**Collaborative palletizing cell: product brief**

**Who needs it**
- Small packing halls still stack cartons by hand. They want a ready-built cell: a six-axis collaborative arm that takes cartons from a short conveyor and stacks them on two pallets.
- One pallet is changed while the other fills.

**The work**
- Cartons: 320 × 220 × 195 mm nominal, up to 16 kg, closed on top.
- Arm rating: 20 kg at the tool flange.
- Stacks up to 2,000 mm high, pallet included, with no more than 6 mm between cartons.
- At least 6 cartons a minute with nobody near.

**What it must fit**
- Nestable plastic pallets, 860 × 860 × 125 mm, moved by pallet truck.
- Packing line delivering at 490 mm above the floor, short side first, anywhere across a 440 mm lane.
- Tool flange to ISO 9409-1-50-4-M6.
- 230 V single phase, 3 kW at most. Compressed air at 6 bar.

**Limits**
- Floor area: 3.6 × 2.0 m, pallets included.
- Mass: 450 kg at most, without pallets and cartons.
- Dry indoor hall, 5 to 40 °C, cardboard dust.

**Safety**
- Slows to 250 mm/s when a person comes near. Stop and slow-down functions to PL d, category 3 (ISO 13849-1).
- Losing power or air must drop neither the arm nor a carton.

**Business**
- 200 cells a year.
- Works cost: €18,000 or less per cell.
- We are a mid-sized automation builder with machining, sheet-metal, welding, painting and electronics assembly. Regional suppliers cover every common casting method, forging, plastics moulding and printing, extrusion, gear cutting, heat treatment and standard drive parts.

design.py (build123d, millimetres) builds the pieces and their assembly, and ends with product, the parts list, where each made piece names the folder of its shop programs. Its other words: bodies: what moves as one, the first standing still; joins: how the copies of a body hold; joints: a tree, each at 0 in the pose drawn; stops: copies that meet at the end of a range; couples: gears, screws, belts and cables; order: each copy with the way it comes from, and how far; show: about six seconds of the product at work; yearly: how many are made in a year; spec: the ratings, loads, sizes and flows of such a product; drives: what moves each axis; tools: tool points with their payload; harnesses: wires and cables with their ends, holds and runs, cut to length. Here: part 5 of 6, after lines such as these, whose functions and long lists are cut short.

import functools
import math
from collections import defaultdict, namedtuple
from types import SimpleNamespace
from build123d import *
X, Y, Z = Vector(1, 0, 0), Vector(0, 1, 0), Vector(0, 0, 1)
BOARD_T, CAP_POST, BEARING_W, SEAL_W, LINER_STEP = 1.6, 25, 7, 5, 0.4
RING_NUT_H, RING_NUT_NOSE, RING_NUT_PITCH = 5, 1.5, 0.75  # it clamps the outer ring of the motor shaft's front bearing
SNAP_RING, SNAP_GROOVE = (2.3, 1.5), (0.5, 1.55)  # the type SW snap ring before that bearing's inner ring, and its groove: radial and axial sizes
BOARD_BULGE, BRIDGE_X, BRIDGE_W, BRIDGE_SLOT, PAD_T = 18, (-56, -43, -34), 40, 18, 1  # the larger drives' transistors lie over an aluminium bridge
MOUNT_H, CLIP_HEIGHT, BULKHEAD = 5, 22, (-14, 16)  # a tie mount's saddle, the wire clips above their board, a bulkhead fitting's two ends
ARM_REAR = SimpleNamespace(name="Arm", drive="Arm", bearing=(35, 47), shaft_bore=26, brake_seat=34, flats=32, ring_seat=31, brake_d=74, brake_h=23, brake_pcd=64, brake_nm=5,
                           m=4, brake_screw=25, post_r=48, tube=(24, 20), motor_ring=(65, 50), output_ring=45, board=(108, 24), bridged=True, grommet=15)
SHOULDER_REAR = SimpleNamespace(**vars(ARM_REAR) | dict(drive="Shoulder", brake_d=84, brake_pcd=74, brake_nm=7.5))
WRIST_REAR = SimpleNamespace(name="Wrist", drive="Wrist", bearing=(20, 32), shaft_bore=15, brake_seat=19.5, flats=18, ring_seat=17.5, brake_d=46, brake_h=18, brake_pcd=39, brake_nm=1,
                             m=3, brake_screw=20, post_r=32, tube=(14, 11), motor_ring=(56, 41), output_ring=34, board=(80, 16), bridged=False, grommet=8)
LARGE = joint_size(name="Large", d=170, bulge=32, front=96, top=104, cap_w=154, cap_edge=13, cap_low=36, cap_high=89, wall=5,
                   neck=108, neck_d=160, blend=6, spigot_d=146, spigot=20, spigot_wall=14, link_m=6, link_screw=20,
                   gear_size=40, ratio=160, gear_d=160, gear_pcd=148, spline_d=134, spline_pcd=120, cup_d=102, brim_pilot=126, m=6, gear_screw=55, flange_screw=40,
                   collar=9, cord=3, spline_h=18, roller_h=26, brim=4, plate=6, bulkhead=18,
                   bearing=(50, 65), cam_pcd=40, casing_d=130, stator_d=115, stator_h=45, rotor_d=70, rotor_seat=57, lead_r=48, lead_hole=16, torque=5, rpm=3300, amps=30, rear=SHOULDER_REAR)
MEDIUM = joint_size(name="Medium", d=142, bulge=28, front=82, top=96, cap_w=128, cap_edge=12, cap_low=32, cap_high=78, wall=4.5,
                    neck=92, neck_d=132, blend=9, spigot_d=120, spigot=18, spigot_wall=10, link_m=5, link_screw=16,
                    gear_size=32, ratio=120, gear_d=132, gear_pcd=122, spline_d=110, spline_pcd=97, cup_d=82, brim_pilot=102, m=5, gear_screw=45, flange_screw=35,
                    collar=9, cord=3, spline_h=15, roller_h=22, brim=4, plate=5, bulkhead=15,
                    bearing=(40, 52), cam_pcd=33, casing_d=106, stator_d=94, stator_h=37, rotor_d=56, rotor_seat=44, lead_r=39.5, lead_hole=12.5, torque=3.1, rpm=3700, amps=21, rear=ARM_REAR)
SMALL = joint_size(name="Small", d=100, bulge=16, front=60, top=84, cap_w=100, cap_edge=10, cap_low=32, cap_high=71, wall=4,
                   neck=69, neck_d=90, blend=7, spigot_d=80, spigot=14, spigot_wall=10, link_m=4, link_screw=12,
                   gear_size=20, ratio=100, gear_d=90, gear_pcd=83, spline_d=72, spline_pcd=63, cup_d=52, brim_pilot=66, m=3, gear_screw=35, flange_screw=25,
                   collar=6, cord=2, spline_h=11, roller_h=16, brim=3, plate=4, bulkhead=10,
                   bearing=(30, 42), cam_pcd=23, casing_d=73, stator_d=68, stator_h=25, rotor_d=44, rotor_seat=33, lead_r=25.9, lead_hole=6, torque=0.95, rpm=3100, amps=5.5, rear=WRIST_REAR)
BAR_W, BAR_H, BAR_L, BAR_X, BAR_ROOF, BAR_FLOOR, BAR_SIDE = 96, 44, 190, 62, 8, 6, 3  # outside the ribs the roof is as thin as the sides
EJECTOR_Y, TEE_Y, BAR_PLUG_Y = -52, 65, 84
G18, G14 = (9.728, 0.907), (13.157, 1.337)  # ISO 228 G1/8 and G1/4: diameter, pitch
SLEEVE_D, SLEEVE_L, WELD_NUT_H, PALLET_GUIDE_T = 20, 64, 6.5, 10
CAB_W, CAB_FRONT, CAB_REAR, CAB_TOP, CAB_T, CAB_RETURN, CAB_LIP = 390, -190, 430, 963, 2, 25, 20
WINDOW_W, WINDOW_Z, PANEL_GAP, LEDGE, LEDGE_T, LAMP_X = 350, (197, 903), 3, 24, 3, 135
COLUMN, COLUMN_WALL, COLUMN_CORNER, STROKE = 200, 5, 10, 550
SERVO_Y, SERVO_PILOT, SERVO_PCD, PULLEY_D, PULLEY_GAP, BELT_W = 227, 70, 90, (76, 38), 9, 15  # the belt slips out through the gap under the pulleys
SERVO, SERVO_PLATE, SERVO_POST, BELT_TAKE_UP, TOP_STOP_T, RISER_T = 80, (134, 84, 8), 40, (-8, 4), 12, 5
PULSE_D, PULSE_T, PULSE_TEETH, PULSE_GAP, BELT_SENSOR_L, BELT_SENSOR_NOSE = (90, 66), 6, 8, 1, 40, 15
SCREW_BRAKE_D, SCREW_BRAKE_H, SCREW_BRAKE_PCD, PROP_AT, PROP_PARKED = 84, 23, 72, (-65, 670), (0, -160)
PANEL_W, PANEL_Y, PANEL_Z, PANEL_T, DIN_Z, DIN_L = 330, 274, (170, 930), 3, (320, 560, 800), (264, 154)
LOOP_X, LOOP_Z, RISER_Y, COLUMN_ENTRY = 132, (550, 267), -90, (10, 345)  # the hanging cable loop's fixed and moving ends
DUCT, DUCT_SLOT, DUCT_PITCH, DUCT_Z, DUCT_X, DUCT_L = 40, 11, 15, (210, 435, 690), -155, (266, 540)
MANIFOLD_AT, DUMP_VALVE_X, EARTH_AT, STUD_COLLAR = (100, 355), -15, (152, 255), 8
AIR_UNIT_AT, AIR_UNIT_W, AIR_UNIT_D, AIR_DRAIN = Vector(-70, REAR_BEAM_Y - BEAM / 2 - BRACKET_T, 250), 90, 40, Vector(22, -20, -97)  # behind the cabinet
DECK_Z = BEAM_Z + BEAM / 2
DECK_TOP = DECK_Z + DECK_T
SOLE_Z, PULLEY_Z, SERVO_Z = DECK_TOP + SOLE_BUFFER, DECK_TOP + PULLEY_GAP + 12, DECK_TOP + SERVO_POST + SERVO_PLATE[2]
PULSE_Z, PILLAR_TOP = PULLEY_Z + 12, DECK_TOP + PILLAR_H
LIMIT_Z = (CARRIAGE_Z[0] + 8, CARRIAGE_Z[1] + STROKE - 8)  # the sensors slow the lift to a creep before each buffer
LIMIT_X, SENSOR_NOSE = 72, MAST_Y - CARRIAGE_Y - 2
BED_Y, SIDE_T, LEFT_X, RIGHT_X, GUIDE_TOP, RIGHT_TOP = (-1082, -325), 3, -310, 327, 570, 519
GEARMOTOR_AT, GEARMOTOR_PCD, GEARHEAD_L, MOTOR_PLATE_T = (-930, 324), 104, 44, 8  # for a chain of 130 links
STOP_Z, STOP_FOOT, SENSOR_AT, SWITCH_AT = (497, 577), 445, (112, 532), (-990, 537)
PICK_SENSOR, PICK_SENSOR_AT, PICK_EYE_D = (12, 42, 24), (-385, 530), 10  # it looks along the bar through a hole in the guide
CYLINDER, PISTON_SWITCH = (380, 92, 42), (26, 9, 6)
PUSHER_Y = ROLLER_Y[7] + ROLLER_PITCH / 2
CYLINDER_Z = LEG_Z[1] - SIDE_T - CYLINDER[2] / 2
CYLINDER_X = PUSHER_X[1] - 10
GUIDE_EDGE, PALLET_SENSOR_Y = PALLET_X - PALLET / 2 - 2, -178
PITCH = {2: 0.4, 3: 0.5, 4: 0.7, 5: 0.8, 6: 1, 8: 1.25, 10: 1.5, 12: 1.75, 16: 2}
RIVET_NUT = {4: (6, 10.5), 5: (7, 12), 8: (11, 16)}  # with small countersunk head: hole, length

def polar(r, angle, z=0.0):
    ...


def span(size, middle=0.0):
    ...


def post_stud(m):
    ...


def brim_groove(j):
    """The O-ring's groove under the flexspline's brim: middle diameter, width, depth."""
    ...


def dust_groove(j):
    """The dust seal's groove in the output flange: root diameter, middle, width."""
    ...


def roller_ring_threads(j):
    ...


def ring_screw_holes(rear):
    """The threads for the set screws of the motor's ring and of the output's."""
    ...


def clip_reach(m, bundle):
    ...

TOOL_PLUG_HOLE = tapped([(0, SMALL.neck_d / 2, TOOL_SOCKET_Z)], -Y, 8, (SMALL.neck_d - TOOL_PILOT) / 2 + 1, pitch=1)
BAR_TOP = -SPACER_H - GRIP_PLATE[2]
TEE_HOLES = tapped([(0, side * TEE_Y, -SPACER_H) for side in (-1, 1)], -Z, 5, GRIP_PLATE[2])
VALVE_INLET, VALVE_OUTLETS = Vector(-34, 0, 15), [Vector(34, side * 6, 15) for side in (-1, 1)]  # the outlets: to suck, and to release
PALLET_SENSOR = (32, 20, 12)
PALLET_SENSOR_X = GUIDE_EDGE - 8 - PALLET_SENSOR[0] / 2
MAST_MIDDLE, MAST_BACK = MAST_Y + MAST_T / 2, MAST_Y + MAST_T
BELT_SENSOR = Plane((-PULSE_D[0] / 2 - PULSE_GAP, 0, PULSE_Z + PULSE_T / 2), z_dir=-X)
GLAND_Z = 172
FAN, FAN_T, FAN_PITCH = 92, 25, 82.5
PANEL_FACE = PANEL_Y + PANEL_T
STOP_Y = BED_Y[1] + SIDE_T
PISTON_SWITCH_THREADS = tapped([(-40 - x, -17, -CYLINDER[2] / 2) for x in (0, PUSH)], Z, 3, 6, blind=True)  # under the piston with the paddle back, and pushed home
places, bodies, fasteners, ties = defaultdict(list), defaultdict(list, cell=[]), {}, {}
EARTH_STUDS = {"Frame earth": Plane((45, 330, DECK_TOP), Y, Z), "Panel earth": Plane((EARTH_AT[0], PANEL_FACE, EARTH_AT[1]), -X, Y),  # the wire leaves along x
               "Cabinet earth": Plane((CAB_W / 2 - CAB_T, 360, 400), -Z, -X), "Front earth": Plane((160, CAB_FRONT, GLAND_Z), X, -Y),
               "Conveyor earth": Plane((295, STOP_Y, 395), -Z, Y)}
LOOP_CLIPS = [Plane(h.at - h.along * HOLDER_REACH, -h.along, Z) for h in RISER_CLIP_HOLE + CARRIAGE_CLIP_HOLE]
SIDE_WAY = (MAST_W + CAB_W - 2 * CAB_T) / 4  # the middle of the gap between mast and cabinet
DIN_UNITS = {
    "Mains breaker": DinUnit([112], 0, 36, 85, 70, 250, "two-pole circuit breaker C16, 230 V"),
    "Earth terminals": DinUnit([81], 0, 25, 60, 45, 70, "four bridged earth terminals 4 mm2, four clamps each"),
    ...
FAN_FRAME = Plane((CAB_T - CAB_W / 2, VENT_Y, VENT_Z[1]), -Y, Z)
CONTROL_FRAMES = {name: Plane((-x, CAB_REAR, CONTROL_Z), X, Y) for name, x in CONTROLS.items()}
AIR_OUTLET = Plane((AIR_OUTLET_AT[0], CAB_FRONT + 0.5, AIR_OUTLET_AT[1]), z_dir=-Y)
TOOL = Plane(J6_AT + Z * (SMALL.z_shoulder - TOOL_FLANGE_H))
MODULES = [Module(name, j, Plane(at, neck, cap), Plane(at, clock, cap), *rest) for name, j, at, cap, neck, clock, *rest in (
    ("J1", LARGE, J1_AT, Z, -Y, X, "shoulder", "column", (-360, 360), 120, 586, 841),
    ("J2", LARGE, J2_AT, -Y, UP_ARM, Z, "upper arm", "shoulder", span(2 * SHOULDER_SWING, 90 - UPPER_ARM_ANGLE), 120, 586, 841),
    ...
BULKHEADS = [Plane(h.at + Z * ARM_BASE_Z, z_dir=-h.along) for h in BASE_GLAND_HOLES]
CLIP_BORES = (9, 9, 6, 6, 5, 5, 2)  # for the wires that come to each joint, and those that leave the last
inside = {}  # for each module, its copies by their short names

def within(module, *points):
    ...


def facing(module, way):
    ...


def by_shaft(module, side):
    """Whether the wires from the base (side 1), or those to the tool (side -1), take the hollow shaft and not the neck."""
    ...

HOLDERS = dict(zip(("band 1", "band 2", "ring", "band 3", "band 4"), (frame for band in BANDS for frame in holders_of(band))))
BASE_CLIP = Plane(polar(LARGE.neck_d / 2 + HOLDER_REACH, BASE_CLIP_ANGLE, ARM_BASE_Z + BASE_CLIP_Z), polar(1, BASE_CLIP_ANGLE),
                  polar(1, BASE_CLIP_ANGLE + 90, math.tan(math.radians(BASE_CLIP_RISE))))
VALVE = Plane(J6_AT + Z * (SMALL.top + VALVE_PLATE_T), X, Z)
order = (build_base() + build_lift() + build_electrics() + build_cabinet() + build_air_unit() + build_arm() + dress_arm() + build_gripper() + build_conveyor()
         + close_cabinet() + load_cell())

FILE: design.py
# ---------------------------------------------------------------- wiring
# 230 V 13 A: cord, supply terminals (L, N), main switch, C16 breaker, mains terminals (L2, N2); from there the 24 V supply, and through both contactors in series
#   the drive terminals (L4, N4) with the 48 V supply, lift drive and inverter. The 0 V of both supplies are joined, and earthed at one point.
# 48 V, fused at 20 A (60 A for 4 s): harness Trunk to the J1 board and on to J2 in AWG12; behind that board's 15 A time-lag fuse to J3 and J4 in AWG16; behind J4's
#   6.3 A fuse to the wrist in AWG20. Each board drives its motor (J5) and, behind a 0.5 A fuse, its brake (J6), and reads its two encoder rings with the chips
#   on its underside; a twisted CAN pair and both stop lines run beside the power (J3 in, J4 out), and a jumper on the last board ends the bus.
#   That board feeds the vacuum switches 12 V (J7); they share one line, which is high for as long as either bar lacks its vacuum.
# 24 V 5 A, of which 4 are used: controller, fan, lift drive (logic, both brakes and belt sensor, 1.2 A), and safety board (2 A fuse) with speed monitor and scanner.
#   The controller feeds and reads the limit, carton, pick and pallet sensors, the pusher's two piston switches, lamp, buzzer, pusher valve and gripper valve.
#   It pushes when the pick sensor reports a carton anywhere along the stop (ARRIVED), and picks after PUSHED, once the carton is at the guide (HOME) and the paddle BACK.
# Lift drive: screened cables to the servo; it releases the servo's brake and the screw's. The belt sensor gives it a pulse for each 1.25 of lift, and it sets both brakes
#   if their count is two off the servo's encoder. Inverter: screened cable to the gearmotor.
# Stop: two channels pass the cabinet's button, the conveyor's button, the guard socket and the speed monitor's contacts to the safety board's relays. From that board
#   STO1 and STO2 each feed one contactor and one torque-off input of every drive, and STO1 the pusher's dump valve; controller and speed monitor only read them, behind diodes.
#   The reset button acts only through the mirror contacts of both open contactors.
# Slow-down: a scanner's two pulse-tested outputs go from the guard socket to the speed monitor, which reads both encoders of every joint, and the lift's, on the bus.
#   Unless CLEAR1 and CLEAR2 are both high and sound, it asks the controller for 250 mm/s at the tool, and opens both channels if the tool is faster or a reading fails.
#   While SEEN1 and SEEN2 are both low the joints have no supply and their brakes are set: it then asks for no readings, and after a reset it waits 2 s for the first.
# Air, 6 bar: air unit behind the cabinet, with its drain to the floor; from the manifold inside at 3.5 bar through the dump valve to the pusher, and through Trunk and Dress pack
#   to the gripper valve. Without current that valve feeds both ejectors, and without air their non-return valves keep the vacuum; RELEASE turns the air to the ports that lift them.
harnesses = []
FREE_LENGTHS = {  # for each harness, what stands for the ... in its runs, in turn; a dressed run is as long as its way
    "J1 motor": [90], "J1 brake": [85], "J2 motor": [90], "J2 brake": [85], "J3 motor": [95], "J3 brake": [90], "J4 motor": [95], "J4 brake": [90], "J5 motor": [105],
    "J5 brake": [70], "J6 motor": [105], "J6 brake": [70], "J1 to J2": [55, 75, 345, 80, 60], "J2 to J3": [80, 75, 900, 70, 75], "J3 to J4": [53, 65, 320, 70, 75],
    "J4 to J5": [48, 65, 890, 52, 55], "J5 to J6": [36, 50, 255, 52, 55], "J6 to tool": [110, 210], "Vacuum switches": [130, 130],
    "Trunk": [80, 60, 185, 230, 410, 250, 320, 310, 325, 625, 415, 290, 475, 240, 235],
    "Ejector tube 1": [195], "Release tube 1": [165], "Ejector tube 2": [195], "Release tube 2": [165], "Controller feed": [247],
    "Monitor bus": [170], "Lift bus": [165], "Speed monitor": [200], "Screw brake": [0, 140, 85], "Air supply": [200], "Filter drain": [130],
    "Inverter bus": [575], "Frame earth": [225], "Panel earth": [80], "Cabinet earth": [270], "Conveyor earth": [325], "Mains cord": [215, 43, 160, 165],
    "Main switch": [230, 290, 275, 185], "Buttons": [155, 155], "Guard socket": [165], "Network": [105], "Lift motor": [140, 398], "Lift encoder": [120, 408],
    "Upper limit": [200], "Buzzer": [205, 255, 120], "Signal lamp": [205, 200], "Air feed": [235, 63], "Dump valve feed": [60],
    "Pusher air": [400], "Conveyor": [0, 0, 0, 0, 530, 41, 510, 355, 145, 185, 265, 350, 180, 530, 470, 85, 465, 260, 245, 330, 200, 240, 275, 95, 135, 130, 395, 130],
}


def listed(value, lengths):
    """The same words, with vectors as lists and the free lengths written in."""
    if isinstance(value, dict):
        return {key: listed(v, lengths) for key, v in value.items()}
    if isinstance(value, (list, tuple, Vector)):
        return [listed(v, lengths) for v in value]
    return next(lengths, 0) if value is ... else round(value, 3) if isinstance(value, float) else value


def harness(name, after, ends, holds, runs, wires=(), cables=()):
    harnesses.append(listed({"name": name, "after": after, "ends": ends, "holds": holds, "runs": runs, "wires": wires, "cables": cables}, iter(FREE_LENGTHS.get(name, ()))))


def end(on, by, at, out, **more):
    return {"on": on, "by": by, "at": at, "out": out, **more}


def plug(module, ref, **more):
    return {"board": inside[module.name]["drive board"], "ref": ref, **more}


def tied(**bundles):
    """Ties on the mounts of these names, round bundles of these diameters."""
    return {name: {"tie": ties[name][0], "at": ties[name][1].offset(MOUNT_H + d / 2).origin, "along": ties[name][1].x_dir} for name, d in bundles.items()}


def clipped(copy, frame):
    return {"by": copy, "at": frame.origin, "along": frame.z_dir}


def gland(copy):
    return clipped(copy, Plane(places[copy[:-2]][int(copy[-1]) - 1]).offset(7.5))


def covered(cover, *via):
    return {"via": via, "cover": cover}


COLOURS = {"L": "brown", "N": "blue", "PE": "green-yellow", "GND>PE": "green-yellow", "GND": "black", "U": "brown", "V": "black", "W": "grey", "CANH": "yellow", "CANL": "green"}


def wires(first, second, nets, size, amps, skip=(0, 0)):
    """One wire for each net, from pin to pin in turn; skip counts the pins before them at each end."""
    return [[net, f"{first}.{k + skip[0]}", f"{second}.{k + skip[1]}", f"{size} {COLOURS.get(net.rstrip('012345'), 'red' if '+' in net[:-1] else 'white')}", amps * (net != "PE")]
            for k, net in enumerate(nets.split(), 1)]


def cable(first, second, nets, mm2, d, amps, kind="robot cable"):
    cores = [[net, str(k), str(k), size.split()[-1], load] for k, (net, _, _, size, load) in enumerate(wires(first, second, nets, mm2, amps), 1)]
    return {"kind": f"{len(cores)}x{mm2} {kind}", "d": d, "from": first, "to": second, "cores": cores}


def hose(first, second, colour, d=8):
    return {"kind": f"{colour} PU hose {d}x{d - 2}", "d": d, "from": first, "to": second}


# Inside the arm
MOTOR_WIRE = {"Large": ("AWG12 silicone", 4.7), "Medium": ("AWG14 silicone", 3.7), "Small": ("AWG22 silicone", 1.8)}  # size, pitch; they bear 200 C, as the windings do
SIGNAL_WIRE, BRAKE_LEAD_ANGLE = "AWG26 PTFE", 214


def can_pair(first, second):
    return cable(first, second, "CANH CANL", 0.14, 1.8, 0.05, "twisted-pair robot cable")


def wire_module(module):
    j, own, angle = module.size, inside[module.name], BRAKE_LEAD_ANGLE
    rim, bulge, (size, pitch) = j.rear.board[0] / 2, BOARD_BULGE * j.rear.bridged, MOTOR_WIRE[j.name]
    start, *way = within(module, (-j.lead_r, 0, j.z_wall - 2), (-j.lead_r, 0, j.z_brake + 2), (-rim - bulge / 3 - 2, 0, j.z_board - bulge / 4 - 16), (-rim - bulge - 14, 0, j.z_board - 2))
    way += within(module, (-rim - 10, 0, j.z_board + 20), (-rim, 0, j.z_board + 26)) if j is SMALL else []
    ends = {"stator": end(own["stator"], "lead", start, module.case.z_dir, row=-module.case.y_dir, pitch=pitch), "drive": plug(module, "J5", fitted_in_place=True)}
    harness(f"{module.name} motor", own["cap gasket"], ends, {}, [["stator", ..., *way, "drive"]], wires("stator", "drive", "U V W", size, j.amps))
    start, *way = within(module, polar(j.rear.brake_d / 2, angle, j.z_board - 16), *(polar(rim + r, angle, j.z_board + z) - X * bulge for r, z in ((6, -6), (6, 12), (-1, 20))))
    ends = {"coil": end(own["brake"], "lead", start, facing(module, polar(1, angle)), row=facing(module, polar(1, angle + 90)), pitch=1), "drive": plug(module, "J6")}
    harness(f"{module.name} brake", own["cap gasket"], ends, {}, [covered("twisted", "coil", ..., *way, "drive")], wires("coil", "drive", "COIL BRAKE", SIGNAL_WIRE, 0.13))


def port(module, side):
    """For the wires from the base (side 1) or to the tool (side -1): their clip, the way from there to the plugs, and the way out of the module."""
    j, post = module.size, side * by_shaft(module, side)
    r, high, out = j.rear.post_r, j.z_board + CLIP_HEIGHT, polar(1, 120 * post)
    at = out * r + polar(clip_reach(j.rear.m, CLIP_BORES[MODULES.index(module) + (side < 0)]), 120 * post + 90 * side, high)
    if post:
        inner, outer = [at + out * 8 + X * 4, polar(r + 10, 108 * side, high + 3)], [out * 8 + Z * (high - 7), (0, 0, j.z_board - 4), (0, 0, j.z_spline - 14)]
    else:
        gap = (j.rear.board[0] / 2 + j.r - j.wall) / 2 + 0.5
        inner = [(0.6 * r, 0.4 * r * side, high + 2), (0.25 * r, 0.7 * r * side, high + 5)]
        outer = [(gap, at.Y, j.z_board), (gap + 3, at.Y, 0.3 * j.spigot_d), (j.neck - j.spigot - 4, 0, 6)]
    return {"by": inside[module.name][side], "at": within(module, at)[0], "along": facing(module, out)}, within(module, *inner), within(module, *outer)


def flat_plug_way(module, side):
    """The way from the clip to one of the shoulder board's XT60 plugs, which lie flat."""
    points = ((-37, 52, 21), (-28, 63, 16), (-12, 66, 10), (-2, 59, 6.5)) if side > 0 else ((36, -12, 20), (30, -21, 13), (23, -29, 7))
    return within(module, *((x, y, module.size.z_board + z) for x, y, z in points))


def arrival(module):
    """The plugs, clip, runs to the plugs and way in of the wires that come to a module."""
    clip, inner, outer = port(module, 1)
    ends = {name: plug(module, ref, fitted_in_place=True) for name, ref in (("power in", "J1"), ("bus in", "J3"))}
    power = flat_plug_way(module, 1) if module.size is LARGE else inner
    return ends, clip, [["inlet", ..., *power, "power in"], covered("twisted", "inlet", ..., *inner, "bus in")], outer[::-1]


def daisy_wires(size, amps, fused=False, stop=("bus out", 2)):
    return wires("power out", "power in", "GND FUSED>+48V" if fused else "GND +48V", f"{size} silicone", amps) + wires(stop[0], "bus in", "STO1 STO2", SIGNAL_WIRE, 0.02, (stop[1], 2))


def wire_link(first, second, ref, size, amps):
    (outlet, inner, outer), (ends, inlet, runs, way) = port(first, -1), arrival(second)
    across, power = ["outlet", ..., *outer, *way, "inlet"], flat_plug_way(first, -1) if second.size is LARGE else inner
    harness(f"{first.name} to {second.name}", "@" + second.name, {"power out": plug(first, ref), "bus out": plug(first, "J4"), **ends}, {"outlet": outlet, "inlet": inlet},
            [["outlet", ..., *power, "power out"], covered("twisted", "outlet", ..., *inner, "bus out"), covered("braid", *across) if first.case_body == second.case_body else across, *runs],
            daisy_wires(size, amps, ref == "J8"), [can_pair("bus out", "bus in")])


def on_tool(*points):
    return [TOOL.origin + Vector(p) for p in points]


def wire_tool():
    (outlet, _, outer), socket, nets = port(MODULES[-1], -1), TOOL.origin + TOOL_PLUG_HOLE[0].at, "+12V GND TOOL"
    over_board = within(MODULES[-1], *((x, y, SMALL.z_board + z) for x, y, z in ((-24, -36, 20), (-14, -40, 16), (-8, -22, 16), (10, -8, 20), (11, 12, 22))))
    harness("J6 to tool", "@tool flange", {"drive": plug(MODULES[-1], "J7", fitted_in_place=True), "socket": end("Tool socket-1", "lead", socket - Y * 12, -Y, row=X, pitch=1)}, {"outlet": outlet},
            [["outlet", ..., *over_board, "drive"], ["outlet", ..., *outer, socket - Y * 32, "socket"]], wires("drive", "socket", nets, SIGNAL_WIRE, 0.05))
    ends, runs, leads = {"plug": end("Tool socket-1", "M8 3", socket + Y * 8, Y)}, [], []
    for k, side, name in ((1, -1, "left"), (2, 1, "right")):
        ends[name] = end(f"Vacuum switch-{k}", "lead", *on_tool((side * BAR_X, -EJECTOR_Y, BAR_TOP + 30)), Z, row=X, pitch=1)
        runs.append(covered("white sleeve", "plug", ..., *on_tool((side * 16, 96, 5), (side * 45, 80, -15)), name))
        leads += wires("plug", name, nets, SIGNAL_WIRE, 0.02)
    harness("Vacuum switches", "@gripper", ends, {}, runs, leads)


def wire_trunk():
    """From the panel through a hanging loop into the column, and up to the arm's base."""
    plugs, inlet, runs, way = arrival(MODULES[0])
    (y, z), (fixed, moving), face = COLUMN_ENTRY, (frame.origin for frame in LOOP_CLIPS), PANEL_FACE + 30
    ends = {"power out": end("Arm supply-1", "ferrule", (129, face, 590), X, row=Z, pitch=6), "bus out": end("Controller-1", "ferrule", (137, face, 770), X, row=Z, pitch=3.5),
            "output": end("Controller-1", "ferrule", (137, face, 795), X, row=Z, pitch=3.5), "air": end("Air manifold-1", "fitting", (MANIFOLD_AT[0] + 20, MANIFOLD_AT[1], DECK_TOP + 15), X),
            "stop out": {"board": "Safety board-1", "ref": "J9"},
            "socket": end("Valve bulkhead-1", "solder", BULKHEADS[0].offset(BULKHEAD[0]).origin, -BULKHEADS[0].z_dir, pitch=3, after="Air bulkhead-1"),
            "union": end("Air bulkhead-1", "fitting", BULKHEADS[1].offset(BULKHEAD[0]).origin, -BULKHEADS[1].z_dir, after="Air bulkhead-1"),
            **{name: {**words, "after": "@J1"} for name, words in plugs.items()}}
    holds = {"fixed": clipped("Conduit holder-2", LOOP_CLIPS[0]), "moving": clipped("Conduit holder-1", LOOP_CLIPS[1]), "inlet": {**inlet, "after": "@J1"}, **tied(hose=8, trunk=14, column_low=14, column=14)}
    bight = [Vector(LOOP_X, (fixed.Y + moving.Y) / 2 + p.X, moving.Z - 32 + p.Y) for p in (polar((moving.Y - fixed.Y) / 2, a) for a in range(180, 361, 45))]
    runs += [["power out", ..., (170, face - 10, 605), (178, 240, 635), "trunk"], covered("twisted", "bus out", ..., (170, face - 10, 750), (178, 235, 655), "trunk"),
             covered("sleeve", "stop out", ..., (-18, face + 28, 765), (10, face + 25, 735), (70, face + 22, 730), (150, face + 15, 720), (178, 240, 665), "trunk"),
             covered("twisted", "output", ..., (170, face - 10, 775), (178, 235, 660), "trunk"), ["air", ..., (160, 350, 175), (165, 320, 280), "hose"],
             ["hose", ..., (165, 292, 500), (180, 275, 580), (178, 225, 635), "trunk"], covered("spiral", "trunk", ..., (178, 70, 642), (160, -20, 640), (136, -68, 605), "fixed"),
             covered("conduit 17", "fixed", ..., *bight, "moving"),
             covered("braid", "moving", ..., (142, 78, z - 38), (150, 45, z - 10), (128, y + 4, z - 2), (COLUMN / 2, y, z), (68, y, z + 12), (58, y, z + 70), "column_low", ..., "column"),
             ["column", ..., (45, 5, 930), (5, 0, 1000), *way, "inlet"], covered("twisted", "column", ..., (40, 0, 930), (-5, -25, 995), "socket"),
             ["column", ..., (50, 5, 915), (12, -10, 970), (9, -35, 1003), "union"]]
    harness("Trunk", "@electrical panel", ends, holds, runs, daisy_wires("AWG12", 20, stop=("stop out", 0)) + wires("output", "socket", "RELEASE GND", SIGNAL_WIRE, 0.17),
            [can_pair("bus out", "bus in"), hose("air", "union", "green")])


# The conduit and the tubes are held at both sides of each joint, and follow all of its range. The slack for a whole turn each way lies in a loop behind the base (J1),
# one behind the elbow (J4), and close beside the last housing (J5, J6)
def dress_with_hoses():
    """The conduit along the arm, and the tubes from the valve to the ejectors."""
    ends = {"plug": end("Valve bulkhead-1", "M8 3", BULKHEADS[0].offset(BULKHEAD[1]).origin, BULKHEADS[0].z_dir),
            "union": end("Air bulkhead-1", "fitting", BULKHEADS[1].offset(BULKHEAD[1]).origin, BULKHEADS[1].z_dir),
            "coil": end("Valve coil-1", "lead", VALVE.origin + Vector(-24, 0, 40), -X), "valve": end("Gripper valve-1", "fitting", VALVE.origin + VALVE_INLET, -X)}
    holds = {"start": clipped("Conduit holder-8", BASE_CLIP), "stop": {"at": (756, 25, 1368), "along": (0, 0.2, -1)}, **tied(under_wrist=11, valve_in=11),
             **{name: clipped(f"Conduit holder-{k}", frame) for k, (name, frame) in enumerate(HOLDERS.items(), 3)}}
    runs = [["plug", 280, (-30, -165, 1020), (25, -160, 1035), (85, -105, 1015), (102, -40, 1000), "start"],
            covered("green sleeve", "union", 215, (45, -135, 1000), (95, -115, 988), (103, -45, 990), "start"),
            covered("conduit 17", "start", 1460, (91, 41, 1035), (65, 150, 1110), (20, 310, 1170), (-25, 400, 1100), (-10, 290, 990), (60, 150, 990), (125, 20, 1020),
                    (130, -80, 1120), (130, -115, 1250), (125, -137, 1323), "band 1",
                    474, (88, -135, 1460), (143, -165, 1610), (195, -205, 1720), "band 2",
                    310, (252, -255, 1825), (245, -250, 1860), (222, -225, 1872), (198, -195, 1848), (198, -165, 1805), (235, -148, 1770), "ring",
                    975, (305, -125, 1775), (320, -60, 1760), (330, 70, 1705), (305, 85, 1600), (255, -5, 1600), (280, -60, 1685), (360, -30, 1745), (430, 10, 1760), (480, 25, 1755), "band 3",
                    351, "band 4", 128, (760, 30, 1430), "stop"),
            ["stop", 150, (775, 45, 1335), (815, 30, 1350), "under_wrist",
             550, (805, -75, 1385), (795, -130, 1395), (775, -190, 1400), (765, -245, 1400), (755, -295, 1375), (765, -275, 1325), (775, -220, 1305), (785, -175, 1335), "valve_in"],
            ["valve_in", 170, (780, -165, 1490), (785, -162, 1545), "coil"], ["valve_in", 140, (778, -165, 1480), (780, -162, 1520), "valve"]]
    harness("Dress pack", "Conduit holder-8", ends, holds, runs, cables=[hose("union", "valve", "clear"), cable("plug", "coil", "RELEASE GND", 0.25, 4.2, 0.17)])

    tee, rear_tee = (TOOL.origin + h.at for h in TEE_HOLES)
    ends = {"suck": end("Gripper valve-1", "fitting", VALVE.origin + VALVE_OUTLETS[0], X), "tee": end("Tee fitting-1", "fitting", tee + Z * 36, Z),
            "release": end("Gripper valve-1", "fitting", VALVE.origin + VALVE_OUTLETS[1], X), "rear tee": end("Release tee-1", "fitting", rear_tee + Z * 36, Z)}
    runs = [["suck", 165, *on_tool((62, -2, 175), (62, 15, 105)), "valve_out"], ["release", 165, *on_tool((62, 10, 175), (62, 22, 105)), "valve_out"],
            ["valve_out", 465, *on_tool((60, -50, 35), (60, -95, 25), (50, -140, 25), (20, -180, 30), (-20, -180, 50), (-40, -140, 70), (-30, -100, 60), (-10, -75, 25)), "tee"],
            ["valve_out", 445, *on_tool((60, -10, 20), (65, 20, -15), (70, 65, -35), (70, 110, -35), (60, 150, -20), (40, 180, 5), (0, 170, 15), (-5, 130, 10)), "rear tee"]]
    harness("Gripper air", "@gripper", ends, tied(valve_out=9), runs, cables=[hose("suck", "tee", "clear", 6), hose("release", "rear tee", "clear", 4)])
    for k, side in ((1, -1), (2, 1)):
        ends = {"tee": end("Tee fitting-1", "fitting", tee + Vector(side * 17, 0, 19), X * side),
                "ejector": end(f"Ejector-{k}", "fitting", *on_tool((side * (BAR_X + 24), EJECTOR_Y, BAR_TOP + 19)), X * side)}
        harness(f"Ejector tube {k}", "Release tee-1", ends, {}, [["tee", ..., *on_tool((side * 50, -72, -55), (side * 85, -70, -22), (side * 122, -58, -42)), "ejector"]],
                cables=[hose("tee", "ejector", "clear", 6)])
        ends = {"tee": end("Release tee-1", "fitting", rear_tee + Vector(side * 17, 0, 19), X * side), "ejector": end(f"Ejector-{k}", "fitting", *on_tool((side * BAR_X, EJECTOR_Y, BAR_TOP + 36)), Z)}
        harness(f"Release tube {k}", "Release tee-1", ends, {}, [["tee", ..., *on_tool((side * 40, 50, -66), (side * 54, 10, -45), (side * 61, -32, -32)), "ejector"]],
                cables=[hose("tee", "ejector", "clear", 4)])


# In the cabinet
Terminal = namedtuple("Terminal", "end way duct")  # way: from the terminal to the middle of its duct
LANES, MAINS_WIRE, CONTROL_WIRE = (PANEL_FACE + 14, PANEL_FACE + 28), "2.5 mm2", "AWG22"
TERMINAL_PITCH = 6.2
EARTH_X = [DIN_UNITS["Earth terminals"].x[0] + (k - 1.5) * TERMINAL_PITCH for k in range(4)]


def terminal(copy, side, x, lane, pitch=3.6):
    """Screw terminals on a unit's top (side 1) or bottom (side -1), opposite a slot of the duct."""
    unit = DIN_UNITS[copy[:-2]]
    duct, slot = unit.row + (side > 0), DUCT_PITCH * round(x / DUCT_PITCH)
    return Terminal(end(copy, "ferrule", (x, LANES[lane], DIN_Z[unit.row] + side * unit.h / 2), Z * side, row=X, pitch=pitch), [(slot, LANES[lane], z) for z in DUCT_Z[duct:duct + 1]], duct)


def mains(copy, side, x, lane):
    return terminal(copy, side, x, lane, TERMINAL_PITCH)


def safety_plug(ref, x, z):
    return Terminal({"board": "Safety board-1", "ref": ref}, [(x, PANEL_FACE + 55, z), (x, PANEL_FACE + 55, 745), (x, LANES[1], 722), (x, LANES[1], DUCT_Z[2])], 2)


def ducted(first, points, last):
    """A run that is bent by hand through the ducts; it names the one that holds most of it."""
    legs = [(Vector(a), Vector(b)) for a, b in zip(points, points[1:])]
    share = {"Upright duct-1": sum(abs(b.Z - a.Z) for a, b in legs if a.X == b.X == DUCT_X),
             **{f"Level duct-{k}": sum(abs(b.X - a.X) for a, b in legs if a.Z == b.Z == z) for k, z in enumerate(DUCT_Z, 1)}}
    duct = max(share, key=share.get)
    return {"via": [first, ..., *points, last], "dressed": True, **({"in": duct} if 2 * share[duct] > 150 + sum((b - a).length for a, b in legs) else {})}


def panel_wires(name, first, second, nets, size, amps, bus=False):
    upright = [(DUCT_X, *t.way[-1][1:]) for t in (first, second)] * (first.duct != second.duct)
    points = [*first.way, *upright, *second.way[::-1]]
    harness(name, "Upright duct-1", {"from": first.end, "to": second.end}, {}, [["from", ..., *points, "to"] if bus else ducted("from", points, "to")],
            wires("from", "to", nets, size, amps, (2 * bus, 2 * bus)), [can_pair("from", "to")] * bus)


def down_the_duct(start, t, *via):
    """A run from a terminal through the ducts, and out at the foot of the upright one."""
    y, z = t.way[-1][1:]
    return ducted(start, [*t.way, (DUCT_X, y, z), (DUCT_X, y, DECK_TOP + 14), *via[:-1]], via[-1])


def wire_panel():
    protected, switched, earth, first, second, arm_supply = (functools.partial(mains, copy) for copy in (
        "Mains terminals-1", "Drive terminals-1", "Earth terminals-1", "Contactor-1", "Contactor-2", "Arm supply-1"))
    control, supply, inverter, lift, monitor = (functools.partial(terminal, name + "-1") for name in ("Controller", "Control supply", "Conveyor inverter", "Lift drive", "Speed monitor"))
    for words in (("Breaker to terminals", mains("Mains breaker-1", -1, 120, 0), protected(-1, 60, 0), "L2 N2", MAINS_WIRE, 13),
                  ("Contactor feed", protected(-1, 60, 1), first(-1, 15, 1), "L2 N2", MAINS_WIRE, 12),
                  ("Contactor link", first(1, 15, 0), second(1, -30, 0), "L3 N3", MAINS_WIRE, 12),
                  ("Switched mains", second(-1, -30, 0), switched(-1, 46, 0), "L4 N4", MAINS_WIRE, 12),
                  ("Control supply feed", protected(1, 60, 1), supply(-1, -105, 1, TERMINAL_PITCH), "L2 N2", MAINS_WIRE, 0.7),
                  ("Arm supply feed", switched(1, 46, 0), arm_supply(-1, 105, 0), "L4 N4", MAINS_WIRE, 5.5),
                  ("Lift drive feed", switched(1, 46, 1), lift(-1, -30, 1, TERMINAL_PITCH), "L4 N4", MAINS_WIRE, 4.5),
                  ("Inverter feed", switched(-1, 46, 1), inverter(-1, -75, 1, TERMINAL_PITCH), "L4 N4", MAINS_WIRE, 2),
                  ("Control supply earth", earth(1, EARTH_X[0], 0), supply(-1, -90, 0), "PE", MAINS_WIRE, 0),
                  ("Arm supply earth", earth(1, EARTH_X[3], 0), arm_supply(-1, 120, 0), "PE", MAINS_WIRE, 0),
                  ("Lift drive earth", earth(1, EARTH_X[1], 0), lift(-1, -45, 0), "PE", MAINS_WIRE, 0),
                  ("Inverter earth", earth(-1, EARTH_X[1], 0), inverter(-1, -90, 0), "PE", MAINS_WIRE, 0),
                  ("Zero volt link", supply(1, -90, 1), arm_supply(1, 15, 1), "GND", "4 mm2", 0.1),
                  ("Zero volt earth", arm_supply(-1, 120, 1), earth(1, EARTH_X[3], 1), "GND>PE", "4 mm2", 0),
                  ("Controller feed", supply(1, -90, 0), control(-1, 45, 0), "+24V GND", "AWG18", 2),
                  ("Safety feed", control(-1, 45, 1), safety_plug("J1", -105, 764), "+24V GND", CONTROL_WIRE, 0.8),
                  ("Safety signals", control(-1, 60, 1), safety_plug("J4", -30, 820), "ENABLE RESET SEEN1 SEEN2", CONTROL_WIRE, 0.05),
                  ("Lift brake feed", supply(1, -105, 0), lift(1, -58, 0), "+24V GND", "AWG18", 1.2),
                  ("Lift stop", safety_plug("J10", -120, 778), lift(1, -26, 1), "STO1 STO2 GND", "AWG24", 0.05),
                  ("Monitor bus", control(-1, 60, 0), monitor(-1, 20, 0), "GND SEEN1 SEEN2", CONTROL_WIRE, 0.05, True),
                  ("Lift bus", monitor(-1, 8, 1), lift(1, -30, 0), "GND", CONTROL_WIRE, 0.05, True),
                  ("Inverter bus", lift(1, -45, 1), inverter(1, -90, 1), "STO1 STO2 GND", CONTROL_WIRE, 0.05, True)):
        panel_wires(*words)
    board, coils = safety_plug("J3", -45, 764), {"first": terminal("Contactor-1", 1, 0, 1), "second": terminal("Contactor-2", 1, -45, 1)}
    runs = [ducted("board", [*board.way, (DUCT_X, LANES[1], DUCT_Z[2]), (DUCT_X, LANES[1], DUCT_Z[1])], "fork"), *(ducted("fork", t.way, name) for name, t in coils.items())]
    harness("Contactor coils", "Upright duct-1", {"board": board.end, **{name: t.end for name, t in coils.items()}}, {"fork": {"at": (-100, LANES[1], DUCT_Z[1]), "along": X}},
            runs, wires("board", "first", "STO1 GND MIRROR1 MIRROR2", CONTROL_WIRE, 0.13) + wires("board", "second", "STO2 GND MIRROR2 COIL", CONTROL_WIRE, 0.13, (4, 0)))

    def lug(name):
        frame = EARTH_STUDS[name]
        return end(f"Earth stud-{list(EARTH_STUDS).index(name) + 1}", "ring M5", frame.offset(STUD_COLLAR).origin, frame.x_dir, row=frame.z_dir)

    for name, t, way in (("Frame earth", earth(-1, EARTH_X[0], 1), [(68, 322, 250), (52, 375, 200), (46, 385, 155)]), ("Panel earth", earth(-1, EARTH_X[3], 0), [(98, LANES[0] - 4, EARTH_AT[1] + 4)]),
                         ("Cabinet earth", earth(-1, EARTH_X[3], 1), [(95, 325, 250), (145, 375, 262), (185, 364, 330)])):
        harness(name, "Upright duct-1" if name == "Panel earth" else "@cabinet", {"block": t.end, "stud": lug(name)}, {}, [["block", ..., *way, "stud"]], wires("block", "stud", "PE", MAINS_WIRE, 0))
    harness("Conveyor earth", "@conveyor", {"cabinet": lug("Front earth"), "conveyor": lug("Conveyor earth")}, {},
            [covered("sleeve", "cabinet", ..., (225, -205, 180), (285, -285, 280), "conveyor")], wires("cabinet", "conveyor", "PE", MAINS_WIRE, 0))
    t, fan = supply(1, -105, 1), FAN_FRAME.from_local_coords((25, FAN_T / 2, -FAN / 2))
    harness("Fan", "Upright duct-1", {"supply": t.end, "fan": end("Cabinet fan-1", "JST XH 2", fan, -Z, row=Y, after="@cabinet")}, {},
            [ducted("supply", [*t.way, (DUCT_X, LANES[1], DUCT_Z[2]), (DUCT_X, LANES[1], 735), fan - Z * 30], "fan")], wires("supply", "fan", "+24V GND", CONTROL_WIRE, 0.2))

    x = gland("Cable gland-2")["at"].X
    ends = {"mains": {"by": "open", "at": (x, 640, GLAND_Z - 30), "out": -Y}, "strip": {"by": "strip", "at": (x, 395, GLAND_Z), "along": -Y},
            "block": mains("Supply terminals-1", -1, 32.5, 1).end, "earth": earth(-1, EARTH_X[1], 1).end}
    runs = [["mains", ..., "gland", ..., "strip"], covered("orange sleeve", "strip", ..., (50, 350, 200), (35, 322, 250), "block"), ["strip", ..., (64, 350, 195), (74, 328, 245), "earth"]]
    harness("Mains cord", "@cabinet", ends, {"gland": gland("Cable gland-2")}, runs, wires("strip", "block", "L N", MAINS_WIRE, 13) + wires("strip", "earth", "PE", MAINS_WIRE, 0, (2, 0)),
            [cable("mains", "strip", "L N PE", 2.5, 8.5, 13, "cable")])


def wire_controls():
    """To the strip above the rear panel."""
    def behind(name, by="ferrule", **more):
        return end(name + "-1", by, CONTROL_FRAMES[name].offset(-32).origin, -Y, row=X, **more)

    ends = {"switch": behind("Main switch", pitch=5), "block": mains("Supply terminals-1", 1, 32.5, 1).end, "breaker": mains("Mains breaker-1", 1, 120, 1).end}
    runs = [covered("orange sleeve", "switch", ..., (140, 350, 925), (172, 355, 870), "wall_top", ..., "wall_low"),
            covered("orange sleeve", "wall_low", ..., (165, 380, 425), (70, 350, 405), (36, 315, 392), "block"), covered("sleeve", "wall_low", ..., (175, 372, 430), (130, 322, 398), "breaker")]
    harness("Main switch", "@cabinet", ends, tied(wall_top=10, wall_low=10), runs, wires("switch", "block", "L N", MAINS_WIRE, 13) + wires("switch", "breaker", "L1 N1", MAINS_WIRE, 13, (2, 0)))
    harness("Buttons", "@cabinet", {"stop": behind("Stop button", pitch=4), "reset": behind("Reset button", pitch=4), "board": {"board": "Safety board-1", "ref": "J2"}}, {},
            [covered("twisted", "board", ..., (x, 345, 865), (x, 360, 920), name) for name, x in (("stop", -110), ("reset", -70))],
            wires("board", "stop", "FUSED REAR1 FUSED REAR2", CONTROL_WIRE, 0.3) + wires("board", "reset", "START MIRROR1 FUSED RESET", CONTROL_WIRE, 0.06, (4, 0)))
    harness("Guard socket", "@cabinet", {"socket": behind("Guard socket", "lead", pitch=2), "board": {"board": "Safety board-1", "ref": "J7"}}, {},
            [covered("sleeve", "board", ..., (-45, 345, 860), (-10, 360, 920), "socket")], wires("board", "socket", "FRONT1 GUARD1 FRONT2 GUARD2 FUSED GND CLEAR1 CLEAR2", "AWG24", 0.3))
    harness("Speed monitor", "Upright duct-1", {"board": {"board": "Safety board-1", "ref": "J8"}, "monitor": terminal("Speed monitor-1", 1, 12, 1).end}, {},
            [covered("braid", "board", ..., (-20, 352, 805), (-16, 350, 860), (2, 325, 890), "monitor")], wires("board", "monitor", "GUARD1 STOP1 GUARD2 STOP2 FUSED GND CLEAR1 CLEAR2", "AWG24", 0.3))
    harness("Network", "@cabinet", {"socket": behind("Network socket", "RJ45"), "controller": end("Controller-1", "RJ45", (95, 325, DIN_Z[2] + DIN_UNITS["Controller"].h / 2), Z, row=X)}, {},
            [["socket", ..., (82, 338, 922), "controller"]], cables=[{"kind": "Cat6 cable", "d": 4, "from": "socket", "to": "controller", "amps": 0.1}])

def wire_lift():
    low, top = DECK_TOP + 14, PANEL_Z[1] + 12
    for name, by, side, drive_plug, servo_plug, *words in (
            ("Lift motor", "Motor gland-1", -1, "pluggable 5.08 6", "M17 6", "U V W PE +24V BRAKE", 0.75, 8, 4, "screened cable"),
            ("Lift encoder", "Encoder gland-1", 1, "D-sub 9", "M12 8", "+5V GND DATA+ DATA- CLOCK+ CLOCK-", 0.25, 6, 0.2, "screened twisted-pair cable")):
        hold, x = gland(by), DIN_UNITS["Lift drive"].x[0] + side * 14
        ends = {"drive": end("Lift drive-1", drive_plug, (x, 358, DIN_Z[1] + DIN_UNITS["Lift drive"].h / 2), Z, row=Y, fitted_in_place=True),
                "servo": end("Lift servo-1", servo_plug, (side * 14, SERVO_Y - 15, SERVO_Z + 175), Z, after="@servo")}
        harness(name, "@electrical panel", ends, {"gland": hold}, [["drive", ..., (x, 343, 718), "gland", ..., (hold["at"].X, 225, 715), (x, 210, 620), "servo"]], cables=[cable("drive", "servo", *words)])
    t, z = terminal("Lift drive-1", -1, -56, 1, 2.6), low + 28
    ends = {"drive": t.end, "brake": end("Screw brake-1", "lead", (-SCREW_BRAKE_D / 2, 0, PILLAR_TOP - 9), -X, row=Y, pitch=1.6),
            "sensor": end("Belt sensor-1", "lead", BELT_SENSOR.offset(BELT_SENSOR_L).origin, -X, row=Y, pitch=1.6)}
    runs = [down_the_duct("drive", t, (-SIDE_WAY + 8, 262, low + 12), (-SIDE_WAY + 8, 225, z), (-SIDE_WAY + 8, 90, z), (-150, 60, low), "deck_side"),
            covered("sleeve", "deck_side", ..., (-110, 16, low + 2), (-80, 12, 160), (-72, 6, 184), "brake"), covered("sleeve", "deck_side", ..., (-118, 6, 155), "sensor")]
    harness("Screw brake", "@electrical panel", ends, tied(deck_side=5), runs,
            wires("drive", "brake", "+24V BRAKE2", CONTROL_WIRE, 0.46) + wires("drive", "sensor", "+24V GND BELT", CONTROL_WIRE, 0.02, (2, 0)))
    lower, upper = (end(f"Limit sensor-{k}", "lead", (LIMIT_X, MAST_BACK + 6, z), Y, row=X, pitch=1.5) for k, z in enumerate(LIMIT_Z, 1))
    t = terminal("Controller-1", -1, 75, 0)
    harness("Lower limit", "@electrical panel", {"input": t.end, "sensor": lower}, {}, [down_the_duct("input", t, (LIMIT_X, LANES[0], low), (LIMIT_X, 215, LIMIT_Z[0]), "sensor")],
            wires("input", "sensor", "+24V GND LOW", "AWG24", 0.02))
    harness("Upper limit", "@electrical panel", {"input": terminal("Controller-1", 1, 75, 0).end, "sensor": upper}, {},
            [covered("sleeve", "input", ..., (70, LANES[0] + 4, top - 20), (66, PANEL_Y, top), (LIMIT_X, 230, LIMIT_Z[1] + 6), "sensor")], wires("input", "sensor", "+24V GND HIGH", "AWG24", 0.02))
    for unit, net, side, name, x, way in (("Buzzer", "BUZZER", -1, "buzzer", 45, [(-140, LANES[0], 897), "panel_top", ..., (30, LANES[0], 890)]),
                                          ("Signal lamp", "LAMP", 1, "right_lamp", 120, [(140, LANES[0] + 4, 895)])):
        ends = {"signal": end(f"{unit}-1", "JST XH 2", (side * LAMP_X, 0, CAB_TOP - 25), -Z, row=Y, after="@cabinet"), "output": terminal("Controller-1", 1, x, 0).end}
        harness(unit, "@electrical panel", ends, tied(**{hold: 3.4 for hold in (name, *way) if hold in ties}),
                [covered("sleeve", "signal", ..., (side * 155, 10, 918), (side * 178, 70, 915), name, ..., (side * 175, 265, 905), *way, "output")], wires("output", "signal", f"{net} GND", "AWG24", 0.05))


def wire_conveyor():
    (x, y), low, under = MANIFOLD_AT, DECK_TOP + 15, CYLINDER_Z - CYLINDER[2] / 2
    (inlet, outlet), drain = (AIR_UNIT_AT + Vector(u, AIR_DRAIN.Y) for u in span(AIR_UNIT_W)), AIR_UNIT_AT + AIR_DRAIN
    harness("Air supply", "@air unit", {"mains": {"by": "open", "at": (inlet.X - 60, 640, GLAND_Z), "out": -Y}, "unit": end("Air unit-1", "fitting", inlet, -X)}, {},
            [["mains", ..., inlet + Vector(-55, 40, -15), "unit"]], cables=[hose("mains", "unit", "green")])
    harness("Air feed", "@air unit", {"unit": end("Air unit-1", "fitting", outlet, X), "manifold": end("Air manifold-1", "fitting", (x, y + 20, GLAND_Z), Y)}, {"gland": gland("Cable gland-1")},
            [["unit", ..., (x - 45, 520, 240), (x - 5, 505, 190), "gland", ..., "manifold"]], cables=[hose("unit", "manifold", "green")])
    harness("Filter drain", "@air unit", {"unit": end("Air unit-1", "fitting", drain, -Z), "floor": {"by": "open", "at": (drain.X, drain.Y, 30), "out": Z}}, {},
            [["unit", ..., "floor"]], cables=[hose("unit", "floor", "clear", 6)])
    harness("Dump valve feed", "Dump valve-1", {"unit": end("Air manifold-1", "fitting", (x - 20, y, low), -X), "valve": end("Dump valve-1", "fitting", (DUMP_VALVE_X + 35, y, low), X)}, {},
            [["unit", ..., "valve"]], cables=[hose("unit", "valve", "grey")])
    t, coil = safety_plug("J6", -90, 764), Vector(DUMP_VALVE_X - 30, y, DECK_TOP + 60)
    harness("Dump valve", "@electrical panel", {"board": t.end, "coil": end("Dump valve-1", "lead", coil, -X, row=Y, pitch=2)}, {},
            [down_the_duct("board", t, (-120, y - 15, low + 10), coil - X * 25, "coil")], wires("board", "coil", "STO1 GND", CONTROL_WIRE, 0.1))
    harness("Pusher air", "@front panel", {"union": end("Air bulkhead-2", "fitting", AIR_OUTLET.offset(BULKHEAD[1]).origin, -Y),
                                           "cylinder": end("Pusher cylinder-1", "fitting", (CYLINDER_X - 45, PUSHER_Y + 20, under), -Z)}, {},
            [["union", ..., (-105, -270, 215), (-135, -360, 178), (-180, -435, 205), (-198, -452, 265), "cylinder"]], cables=[hose("union", "cylinder", "grey")])

    inputs, pallets, chain = terminal("Controller-1", -1, 105, 1), terminal("Controller-1", -1, 120, 0), safety_plug("J5", -75, 764)
    station = terminal("Controller-1", -1, 92, 0, 2.6)
    ends = {"inverter": end("Conveyor inverter-1", "pluggable 5.08 4", (-115, 350, DIN_Z[0] - DIN_UNITS["Conveyor inverter"].h / 2), -Z, row=X, fitted_in_place=True),
            "inputs": inputs.end, "pallets": pallets.end, "chain": {**chain.end, "fitted_in_place": True}, "air": end("Dump valve-1", "fitting", (DUMP_VALVE_X - 35, y, low), -X),
            "union": end("Air bulkhead-2", "fitting", AIR_OUTLET.offset(BULKHEAD[0]).origin, Y), "valve": end("Pusher cylinder-1", "ferrule", (CYLINDER_X - 15, PUSHER_Y, under), -Z, pitch=1.5),
            "gearmotor": end("Gearmotor-1", "M12 power 4", (140, GEARMOTOR_AT[0] + 43, GEARMOTOR_AT[1]), Y, fitted_in_place=True),
            "eye": end("Carton sensor-1", "ferrule", (SENSOR_AT[0] - 36, STOP_Y - 10, SENSOR_AT[1]), -X, pitch=1.5), "stop": end("Switch box-1", "ferrule", (LEFT_X - 20, SWITCH_AT[0], SWITCH_AT[1] - 29), -Z, pitch=1.5),
            "station": station.end,
            "pick": end("Pick sensor-1", "lead", Vector(LEFT_X - SIDE_T, *PICK_SENSOR_AT) - Vector(PICK_SENSOR[0], 0, PICK_SENSOR[2]) / 2, -Z, row=Y, pitch=1),
            **{name: end(f"Piston switch-{k}", "lead", Vector(CYLINDER_X, PUSHER_Y - PISTON_SWITCH[1] / 2, CYLINDER_Z - PISTON_SWITCH[2] / 2) + h.at, -Y, row=X, pitch=1)
               for k, name, h in zip((1, 2), ("back", "pushed"), PISTON_SWITCH_THREADS)}}
    holds = {"signal gland": gland("Small cable gland-1"), "motor gland": gland("Small cable gland-2"),
             **tied(deck_rear=8, deck_front=14, signals=5, motor=7, sensor=4, side_rear=4, side_front=4, cylinder=4, guide=3)}
    runs = [*(down_the_duct(name, t, (-SIDE_WAY, 245, z), (-SIDE_WAY, -25, z), "deck_front") for name, t, z in (("inputs", inputs, low - 2), ("pallets", pallets, low + 3), ("chain", chain, low + 8), ("station", station, low + 5))),
            ["inverter", ..., (-135, 350, 195), (-180, 320, 170), (-SIDE_WAY - 5, 245, low + 16), (-SIDE_WAY - 5, 20, low + 14), "deck_front"],
            ["air", ..., "deck_rear", ..., (-165, y - 30, low - 7), (-SIDE_WAY, 245, low - 10), (-SIDE_WAY, 40, low - 10), "deck_front"],
            ["deck_front", ..., (-130, -125, 155), (-150, -158, 200), (-172, -125, 245), (-150, -90, 255), (-112, -115, 242), "union"],
            covered("braid", "deck_front", ..., (-112, -140, 166), "signal gland", ..., "signals", ..., (-100, -450, 185), (-165, -475, 270), "valve"),
            ["deck_front", ..., (-95, -120, low - 6), (50, -122, low - 4), (100, -142, 164), "motor gland", ..., "motor", ..., (115, -560, 190), (135, -760, 310), "gearmotor"],
            covered("braid", "signal gland", ..., (-90, -275, 200), (-55, -325, 400), (-45, -331, 515), "sensor", ..., "eye"),
            covered("braid", "signals", ..., (-90, -460, 180), (-260, -570, 290), "side_rear", ..., "side_front", ..., (-312, -965, 350), (-328, -988, 400), "stop"),
            covered("braid", "signals", ..., (-95, -465, 190), (-195, -500, 285), "cylinder"), covered("sleeve", "cylinder", ..., (-300, -512, 300), (-230, -525, 305), "back"),
            covered("sleeve", "cylinder", ..., (-430, -522, 310), "pushed"), covered("sleeve", "cylinder", ..., (-305, -460, 292), (-322, -412, 292), (-332, -400, 350), "guide", ..., "pick")]
    leads = (wires("inputs", "eye", "+24V GND CARTON", "AWG24", 0.03) + wires("inputs", "valve", "PUSH GND", "AWG24", 0.1, (3, 0))
             + wires("station", "pick", "+24V GND ARRIVED HOME", SIGNAL_WIRE, 0.03) + wires("station", "back", "+24V BACK", SIGNAL_WIRE, 0.01, (4, 0))
             + wires("station", "pushed", "+24V PUSHED", SIGNAL_WIRE, 0.01, (6, 0)) + wires("chain", "stop", "REAR1 FRONT1 REAR2 FRONT2", "AWG24", 0.3))
    for k, side, name, way in ((1, -1, "left", [(-138, -115, 152), (-155, -142, 168)]), (2, 1, "right", [(-95, -112, low - 10), (100, -112, low - 8), (155, -140, 168)])):
        ends[name] = end(f"Pallet sensor-{k}", "M8 3", (side * (PALLET_SENSOR_X - PALLET_SENSOR[0] / 2), PALLET_SENSOR_Y, DECK_Z - 7), X * -side, fitted_in_place=True)
        holds[name + " gland"] = gland(f"Sensor gland-{k}")
        runs.append(covered("sleeve", "deck_front", ..., *way, name + " gland", ..., (side * 238, -148, 158), (side * 228, -165, 125), name))
        leads += wires("pallets", name, f"+24V GND PALLET{k}", "AWG24", 0.03, (3 * k - 3, 0))
    harness("Conveyor", "@conveyor", ends, holds, runs, leads, [hose("air", "union", "grey"), cable("inverter", "gearmotor", "U V W PE", 0.75, 6.9, 1.2, "screened cable")])


for module in MODULES:
    wire_module(module)
for words in zip(MODULES, MODULES[1:], ("J2", "J8", "J2", "J8", "J2"), ("AWG12", "AWG16", "AWG16", "AWG20", "AWG20"), (20, 15, 9, 6, 3)):
    wire_link(*words)
for part_of_wiring in (wire_tool, wire_trunk, dress_with_hoses, wire_panel, wire_controls, wire_lift, wire_conveyor):
    part_of_wiring()

# ---------------------------------------------------------------- the list of pieces
WHITE, BLACK, GREY, IVORY, ORANGE = "#f2f3f5 paint", "#1c1d20 paint", "#85857f paint", "#e4e4dc paint", "#ff9a12 paint"
ALU, CAST_ALU, STEEL, SHEET = "aluminium 6061-T6", "aluminium A356", "mild steel S235", "steel DC01"
pieces = {}


def made(material, finish, *names):
    pieces.update({name: {"folder": name.lower().replace(" ", "_"), "material": material, "finish": finish} for name in names})


def bought(name, what, finish, grams, threads=(), **more):
    pieces[name] = {"bought": what, "finish": finish, "grams": grams, **({"threads": list(threads)} if threads else {}), **more}


def thread(male, d, pitch, start, end):
    return {"male": male, "d": d, "pitch": pitch, "from": list(start), "to": list(end)}


def stud(d, pitch, z0, z1, male=True):
    return [thread(male, d, pitch, Z * z0, Z * z1)]


def threads_of(holes):
    return [thread(False, h.d, h.pitch, h.at, h.at + h.along * h.thread) for h in holes]


def ball_bearing(name, number, grams):
    bought(f"{name} outer ring", number, "steel", 0.7 * grams)
    bought(f"{name} inner ring", number, "steel", 0.3 * grams)


for j, gear_grams, motor_grams, front_bearing in ((LARGE, (420, 1000, 990, 760, 620), (1500, 350), ("ball bearing 6810-2RS 50x65x7", 52)),
                                                  (MEDIUM, (280, 600, 590, 460, 370), (850, 190), ("ball bearing 6808-2RS 40x52x7", 33)),
                                                  (SMALL, (105, 235, 180, 155, 105), (310, 70), ("ball bearing 6806-2RS 30x42x7", 26))):
    made(CAST_ALU, WHITE, f"{j.name} housing")
    made("PC-ABS", "#0b0b0d plastic", f"{j.name} cap")
    made("silicone", "#f2f3f5 plastic", f"{j.name} neck ring")
    made(ALU, "aluminium", f"{j.name} motor casing", f"{j.name} adapter plate", f"{j.name} output flange")
    made("alloy steel 42CrMo4", "steel", f"{j.name} motor shaft")
    made("steel C45", "blackened steel", f"{j.name} inner shaft", f"{j.name} ring nut")
    pieces[f"{j.name} ring nut"]["threads"] = stud(j.nut_d, RING_NUT_PITCH, RING_NUT_NOSE, RING_NUT_H)
    pieces[f"{j.name} adapter plate"]["threads"] = stud(j.nut_d, RING_NUT_PITCH, j.z_nut + RING_NUT_H, j.z_nut + RING_NUT_NOSE, False)
    gear = (f"strain wave reducer, hat type with crossed-roller bearing, size {j.gear_size}, ratio {j.ratio}, with a dowel hole and a seal seat in its hub, "
            f"{'catalogue flange' if j is SMALL else 'slim flange made to order,'} {j.gear_d} across with its holes on {j.gear_pcd}")
    for kind, grams in zip(("flexspline", "roller outer ring", "roller inner ring", "circular spline", "wave generator"), gear_grams):
        bought(f"{j.name} {kind}", gear, "steel", grams, threads_of(roller_ring_threads(j)) if kind == "roller inner ring" else ())
    for kind, finish, grams in zip(("stator", "rotor"), ("copper", "blackened steel"), motor_grams):
        bought(f"{j.name} {kind}", f"frameless servo motor {j.stator_d} mm, 48 V {round(j.torque * j.rpm * math.pi / 30, -2):.0f} W, {j.torque} N m at {j.rpm} rpm, {j.amps} A", finish, grams)
    ball_bearing(f"{j.name} front bearing", *front_bearing)
    bought(f"{j.name} shaft seal", f"radial shaft seal {j.bearing[0]}x{j.bearing[1] - 2}x{SEAL_W}", "black rubber", j.gear_size / 5, material="rubber NBR")
    bought(f"{j.name} inner seal", f"radial shaft seal {j.rear.tube[0]}x{j.inner_seal}x{SEAL_W}", "black rubber", j.gear_size / 4, material="rubber NBR")
    bought(f"{j.name} snap ring", f"circlip without lugs, type SW {j.bearing[0]} x {SNAP_RING[1]}", "blackened steel", j.bearing[0] / 12.5, material="spring steel", flexible=True)
    pieces[f"{j.name} brim seal"] = {"bought": f"ORING {brim_groove(j)[0] - 1.5:g}x1.5"}
    pieces[f"{j.name} dust seal"] = {"bought": f"ORING {math.floor(dust_groove(j)[0])}x{j.cord}"}
    bought(f"{j.name} cap gasket", "self-adhesive EPDM foam tape 2 x 1.5", "black rubber", 1, material="foam")
for rear, brake_grams in ((SHOULDER_REAR, (600, 90)), (ARM_REAR, (430, 70)), (WRIST_REAR, (130, 22))):
    made("FR4", "green", f"{rear.drive} drive board")
    for kind, grams in zip(("brake", "brake disc"), brake_grams):
        bought(f"{rear.drive} {kind}", f"spring-applied brake {rear.brake_nm} N m, coil 48 V 6 W", "blackened steel", grams)
for rear, rear_bearing, ring_grams in ((ARM_REAR, ("ball bearing 6807-2RS 35x47x7", 30), (60, 28)), (WRIST_REAR, ("BEARING 6804", 18), (50, 18))):
    made("acetal (POM)", "white plastic", f"{rear.name} cable liner")
    ball_bearing(f"{rear.name} rear bearing", *rear_bearing)
    for kind, d, pairs, grams, hole in zip(("motor", "output"), (rear.motor_ring[0], rear.output_ring), (64, 32), ring_grams, ring_screw_holes(rear)):
        bought(f"{rear.name} {kind} encoder ring", f"nonius encoder ring {d} mm, {pairs} and {pairs - 1} pole pairs, on an aluminium hub", "dark grey plastic", grams, threads_of([hole]), material="aluminium")
    bought(f"{rear.name} wave spring", f"wave washer for a {rear.bearing[1]} mm bearing seat, 3 high when free", "steel", rear.bearing[1] / 50, material="spring steel", flexible=True)
    bought(f"{rear.name} cable grommet", f"split cable grommet {rear.tube[1]} x {rear.grommet}", "black rubber", 2, material="rubber")
for m, (_, length) in RIVET_NUT.items():
    bought(f"Rivet nut M{m}", f"knurled steel rivet nut M{m}, small countersunk head", "zinc steel", m * length / 25, stud(m, PITCH[m], -0.4 * length, -length, False), material="steel")
for m, length in ((4, 35), (4, 25), (3, 30), (3, 25), (8, SERVO_POST)):
    bought(f"Spacer M{m}x{length}", f"hexagon spacer, male and female, M{m} x {length}", "brass" if m < 8 else "zinc steel", round(m * m * length / 56, 1),
           stud(m, PITCH[m], 0, -post_stud(m)) + stud(m, PITCH[m], length, length - post_stud(m) - 2, False))

made(CAST_ALU, WHITE, "Arm base", "Shoulder link end", "Elbow link end", "Forearm link end")
made(ALU, WHITE, "Wrist link end", "Upper arm tube", "Forearm tube")
made(ALU, "aluminium", "Tool flange", "Tool spacer", "Gripper plate", "Valve plate", "Cross member", "Heat bridge", "Bearing block", "Nut bracket")
made("aluminium 6063-T6", "aluminium", "Vacuum bar")
made(ALU, "#1c56a8 paint", "Bar cover")
made("rubber NBR", "black rubber", "Bar gasket")
made("felt", "black felt", "Column wiper")
made("FR4", "green", "Safety board")
made(STEEL, BLACK, "Front beam", "Rear beam", "Sill", "Plinth", "Floor rail", "Foot boss", "Anchor bracket", "Tie plate", "Deck plate", "Mast plate", "Mast rib", "Top stop", "Servo plate",
     "Column tube", "Column head", "Column collar", "Column sole", "Carriage plate", "Cable riser", "Sill sleeve", "Pallet guide", "Sensor bracket", "Air bracket")
made(SHEET, GREY, "Cabinet front", "Cabinet rear", "Cabinet side", "Fan side", "Cabinet top", "Cabinet lug", "Panel ledge", "Front panel", "Rear panel")
made("galvanised steel DX51D", "zinc steel", "Electrical panel")
made(STEEL, IVORY, "Stand leg", "Stand brace", "Foot plate", "Leg cap")
made(SHEET, IVORY, "Left side", "Left front plate", "Left rear plate", "Pusher cover", "Pusher end", "Pusher gusset", "Motor cover", "Chain pan", "Pan end")
made(SHEET, ORANGE, "Right side", "Right front plate", "Right rear plate", "Chain guard", "Guard end", "Chain shield")
made(STEEL, ORANGE, "Motor block", "Motor plate", "Idler boss", "Pusher fork", "Pan post")
made(SHEET, "#aaa69e paint", "End stop")
made(STEEL, "zinc steel", "Roller tube", "Bearing pillar", "Pulse wheel")
made("steel C45", "zinc steel", "Roller axle")  # bright drawn bar
made("wear steel 450 HB", "zinc steel", "Roller sprocket")
made("acetal (POM)", "#ff9a12 plastic", "Paddle")
made("acetal (POM)", "white plastic", "Chain guide")
made("acetal (POM)", "#aaa69e plastic", "Stop bar")

pieces.update({name: {"bought": standard} for name, standard in {**fasteners, "Nut M5": "ISO4032 M5", "Nut M8": "ISO4032 M8", "Lock nut M16": "ISO4035 M16"}.items()})
pieces.update({name: {"bought": name.replace("Dowel", "ISO2338")} for name in places if name.startswith("Dowel")})
pieces["Button screw M3x8"]["finish"] = "blackened steel"
for d, length in ((3, 8), (5, 12), (6, 14), (8, 24)):
    bought(f"Diamond pin {d}x{length}", f"diamond locating pin without shoulder, {d} x {length}, hardened and ground, shank s6, head f6", "steel", round(d * d * length / 190, 1), material="steel")
bought("Weld nut M8", "weld nut DIN 929 M8", BLACK, 6, stud(8, PITCH[8], 0, WELD_NUT_H, False), material="steel")
bought("Wide washer M8", "washer ISO 7093 8.4 x 24 x 2", "zinc steel", 6)
bought("Gap pad", "self-adhesive thermal gap pad 22 x 40 x 1, 5 W/m K", "grey rubber", 2.5, material="silicone rubber")
bought("Port plug", "blanking plug G1/8 with seal", "blackened steel", 6, stud(*G18, 0, -7))
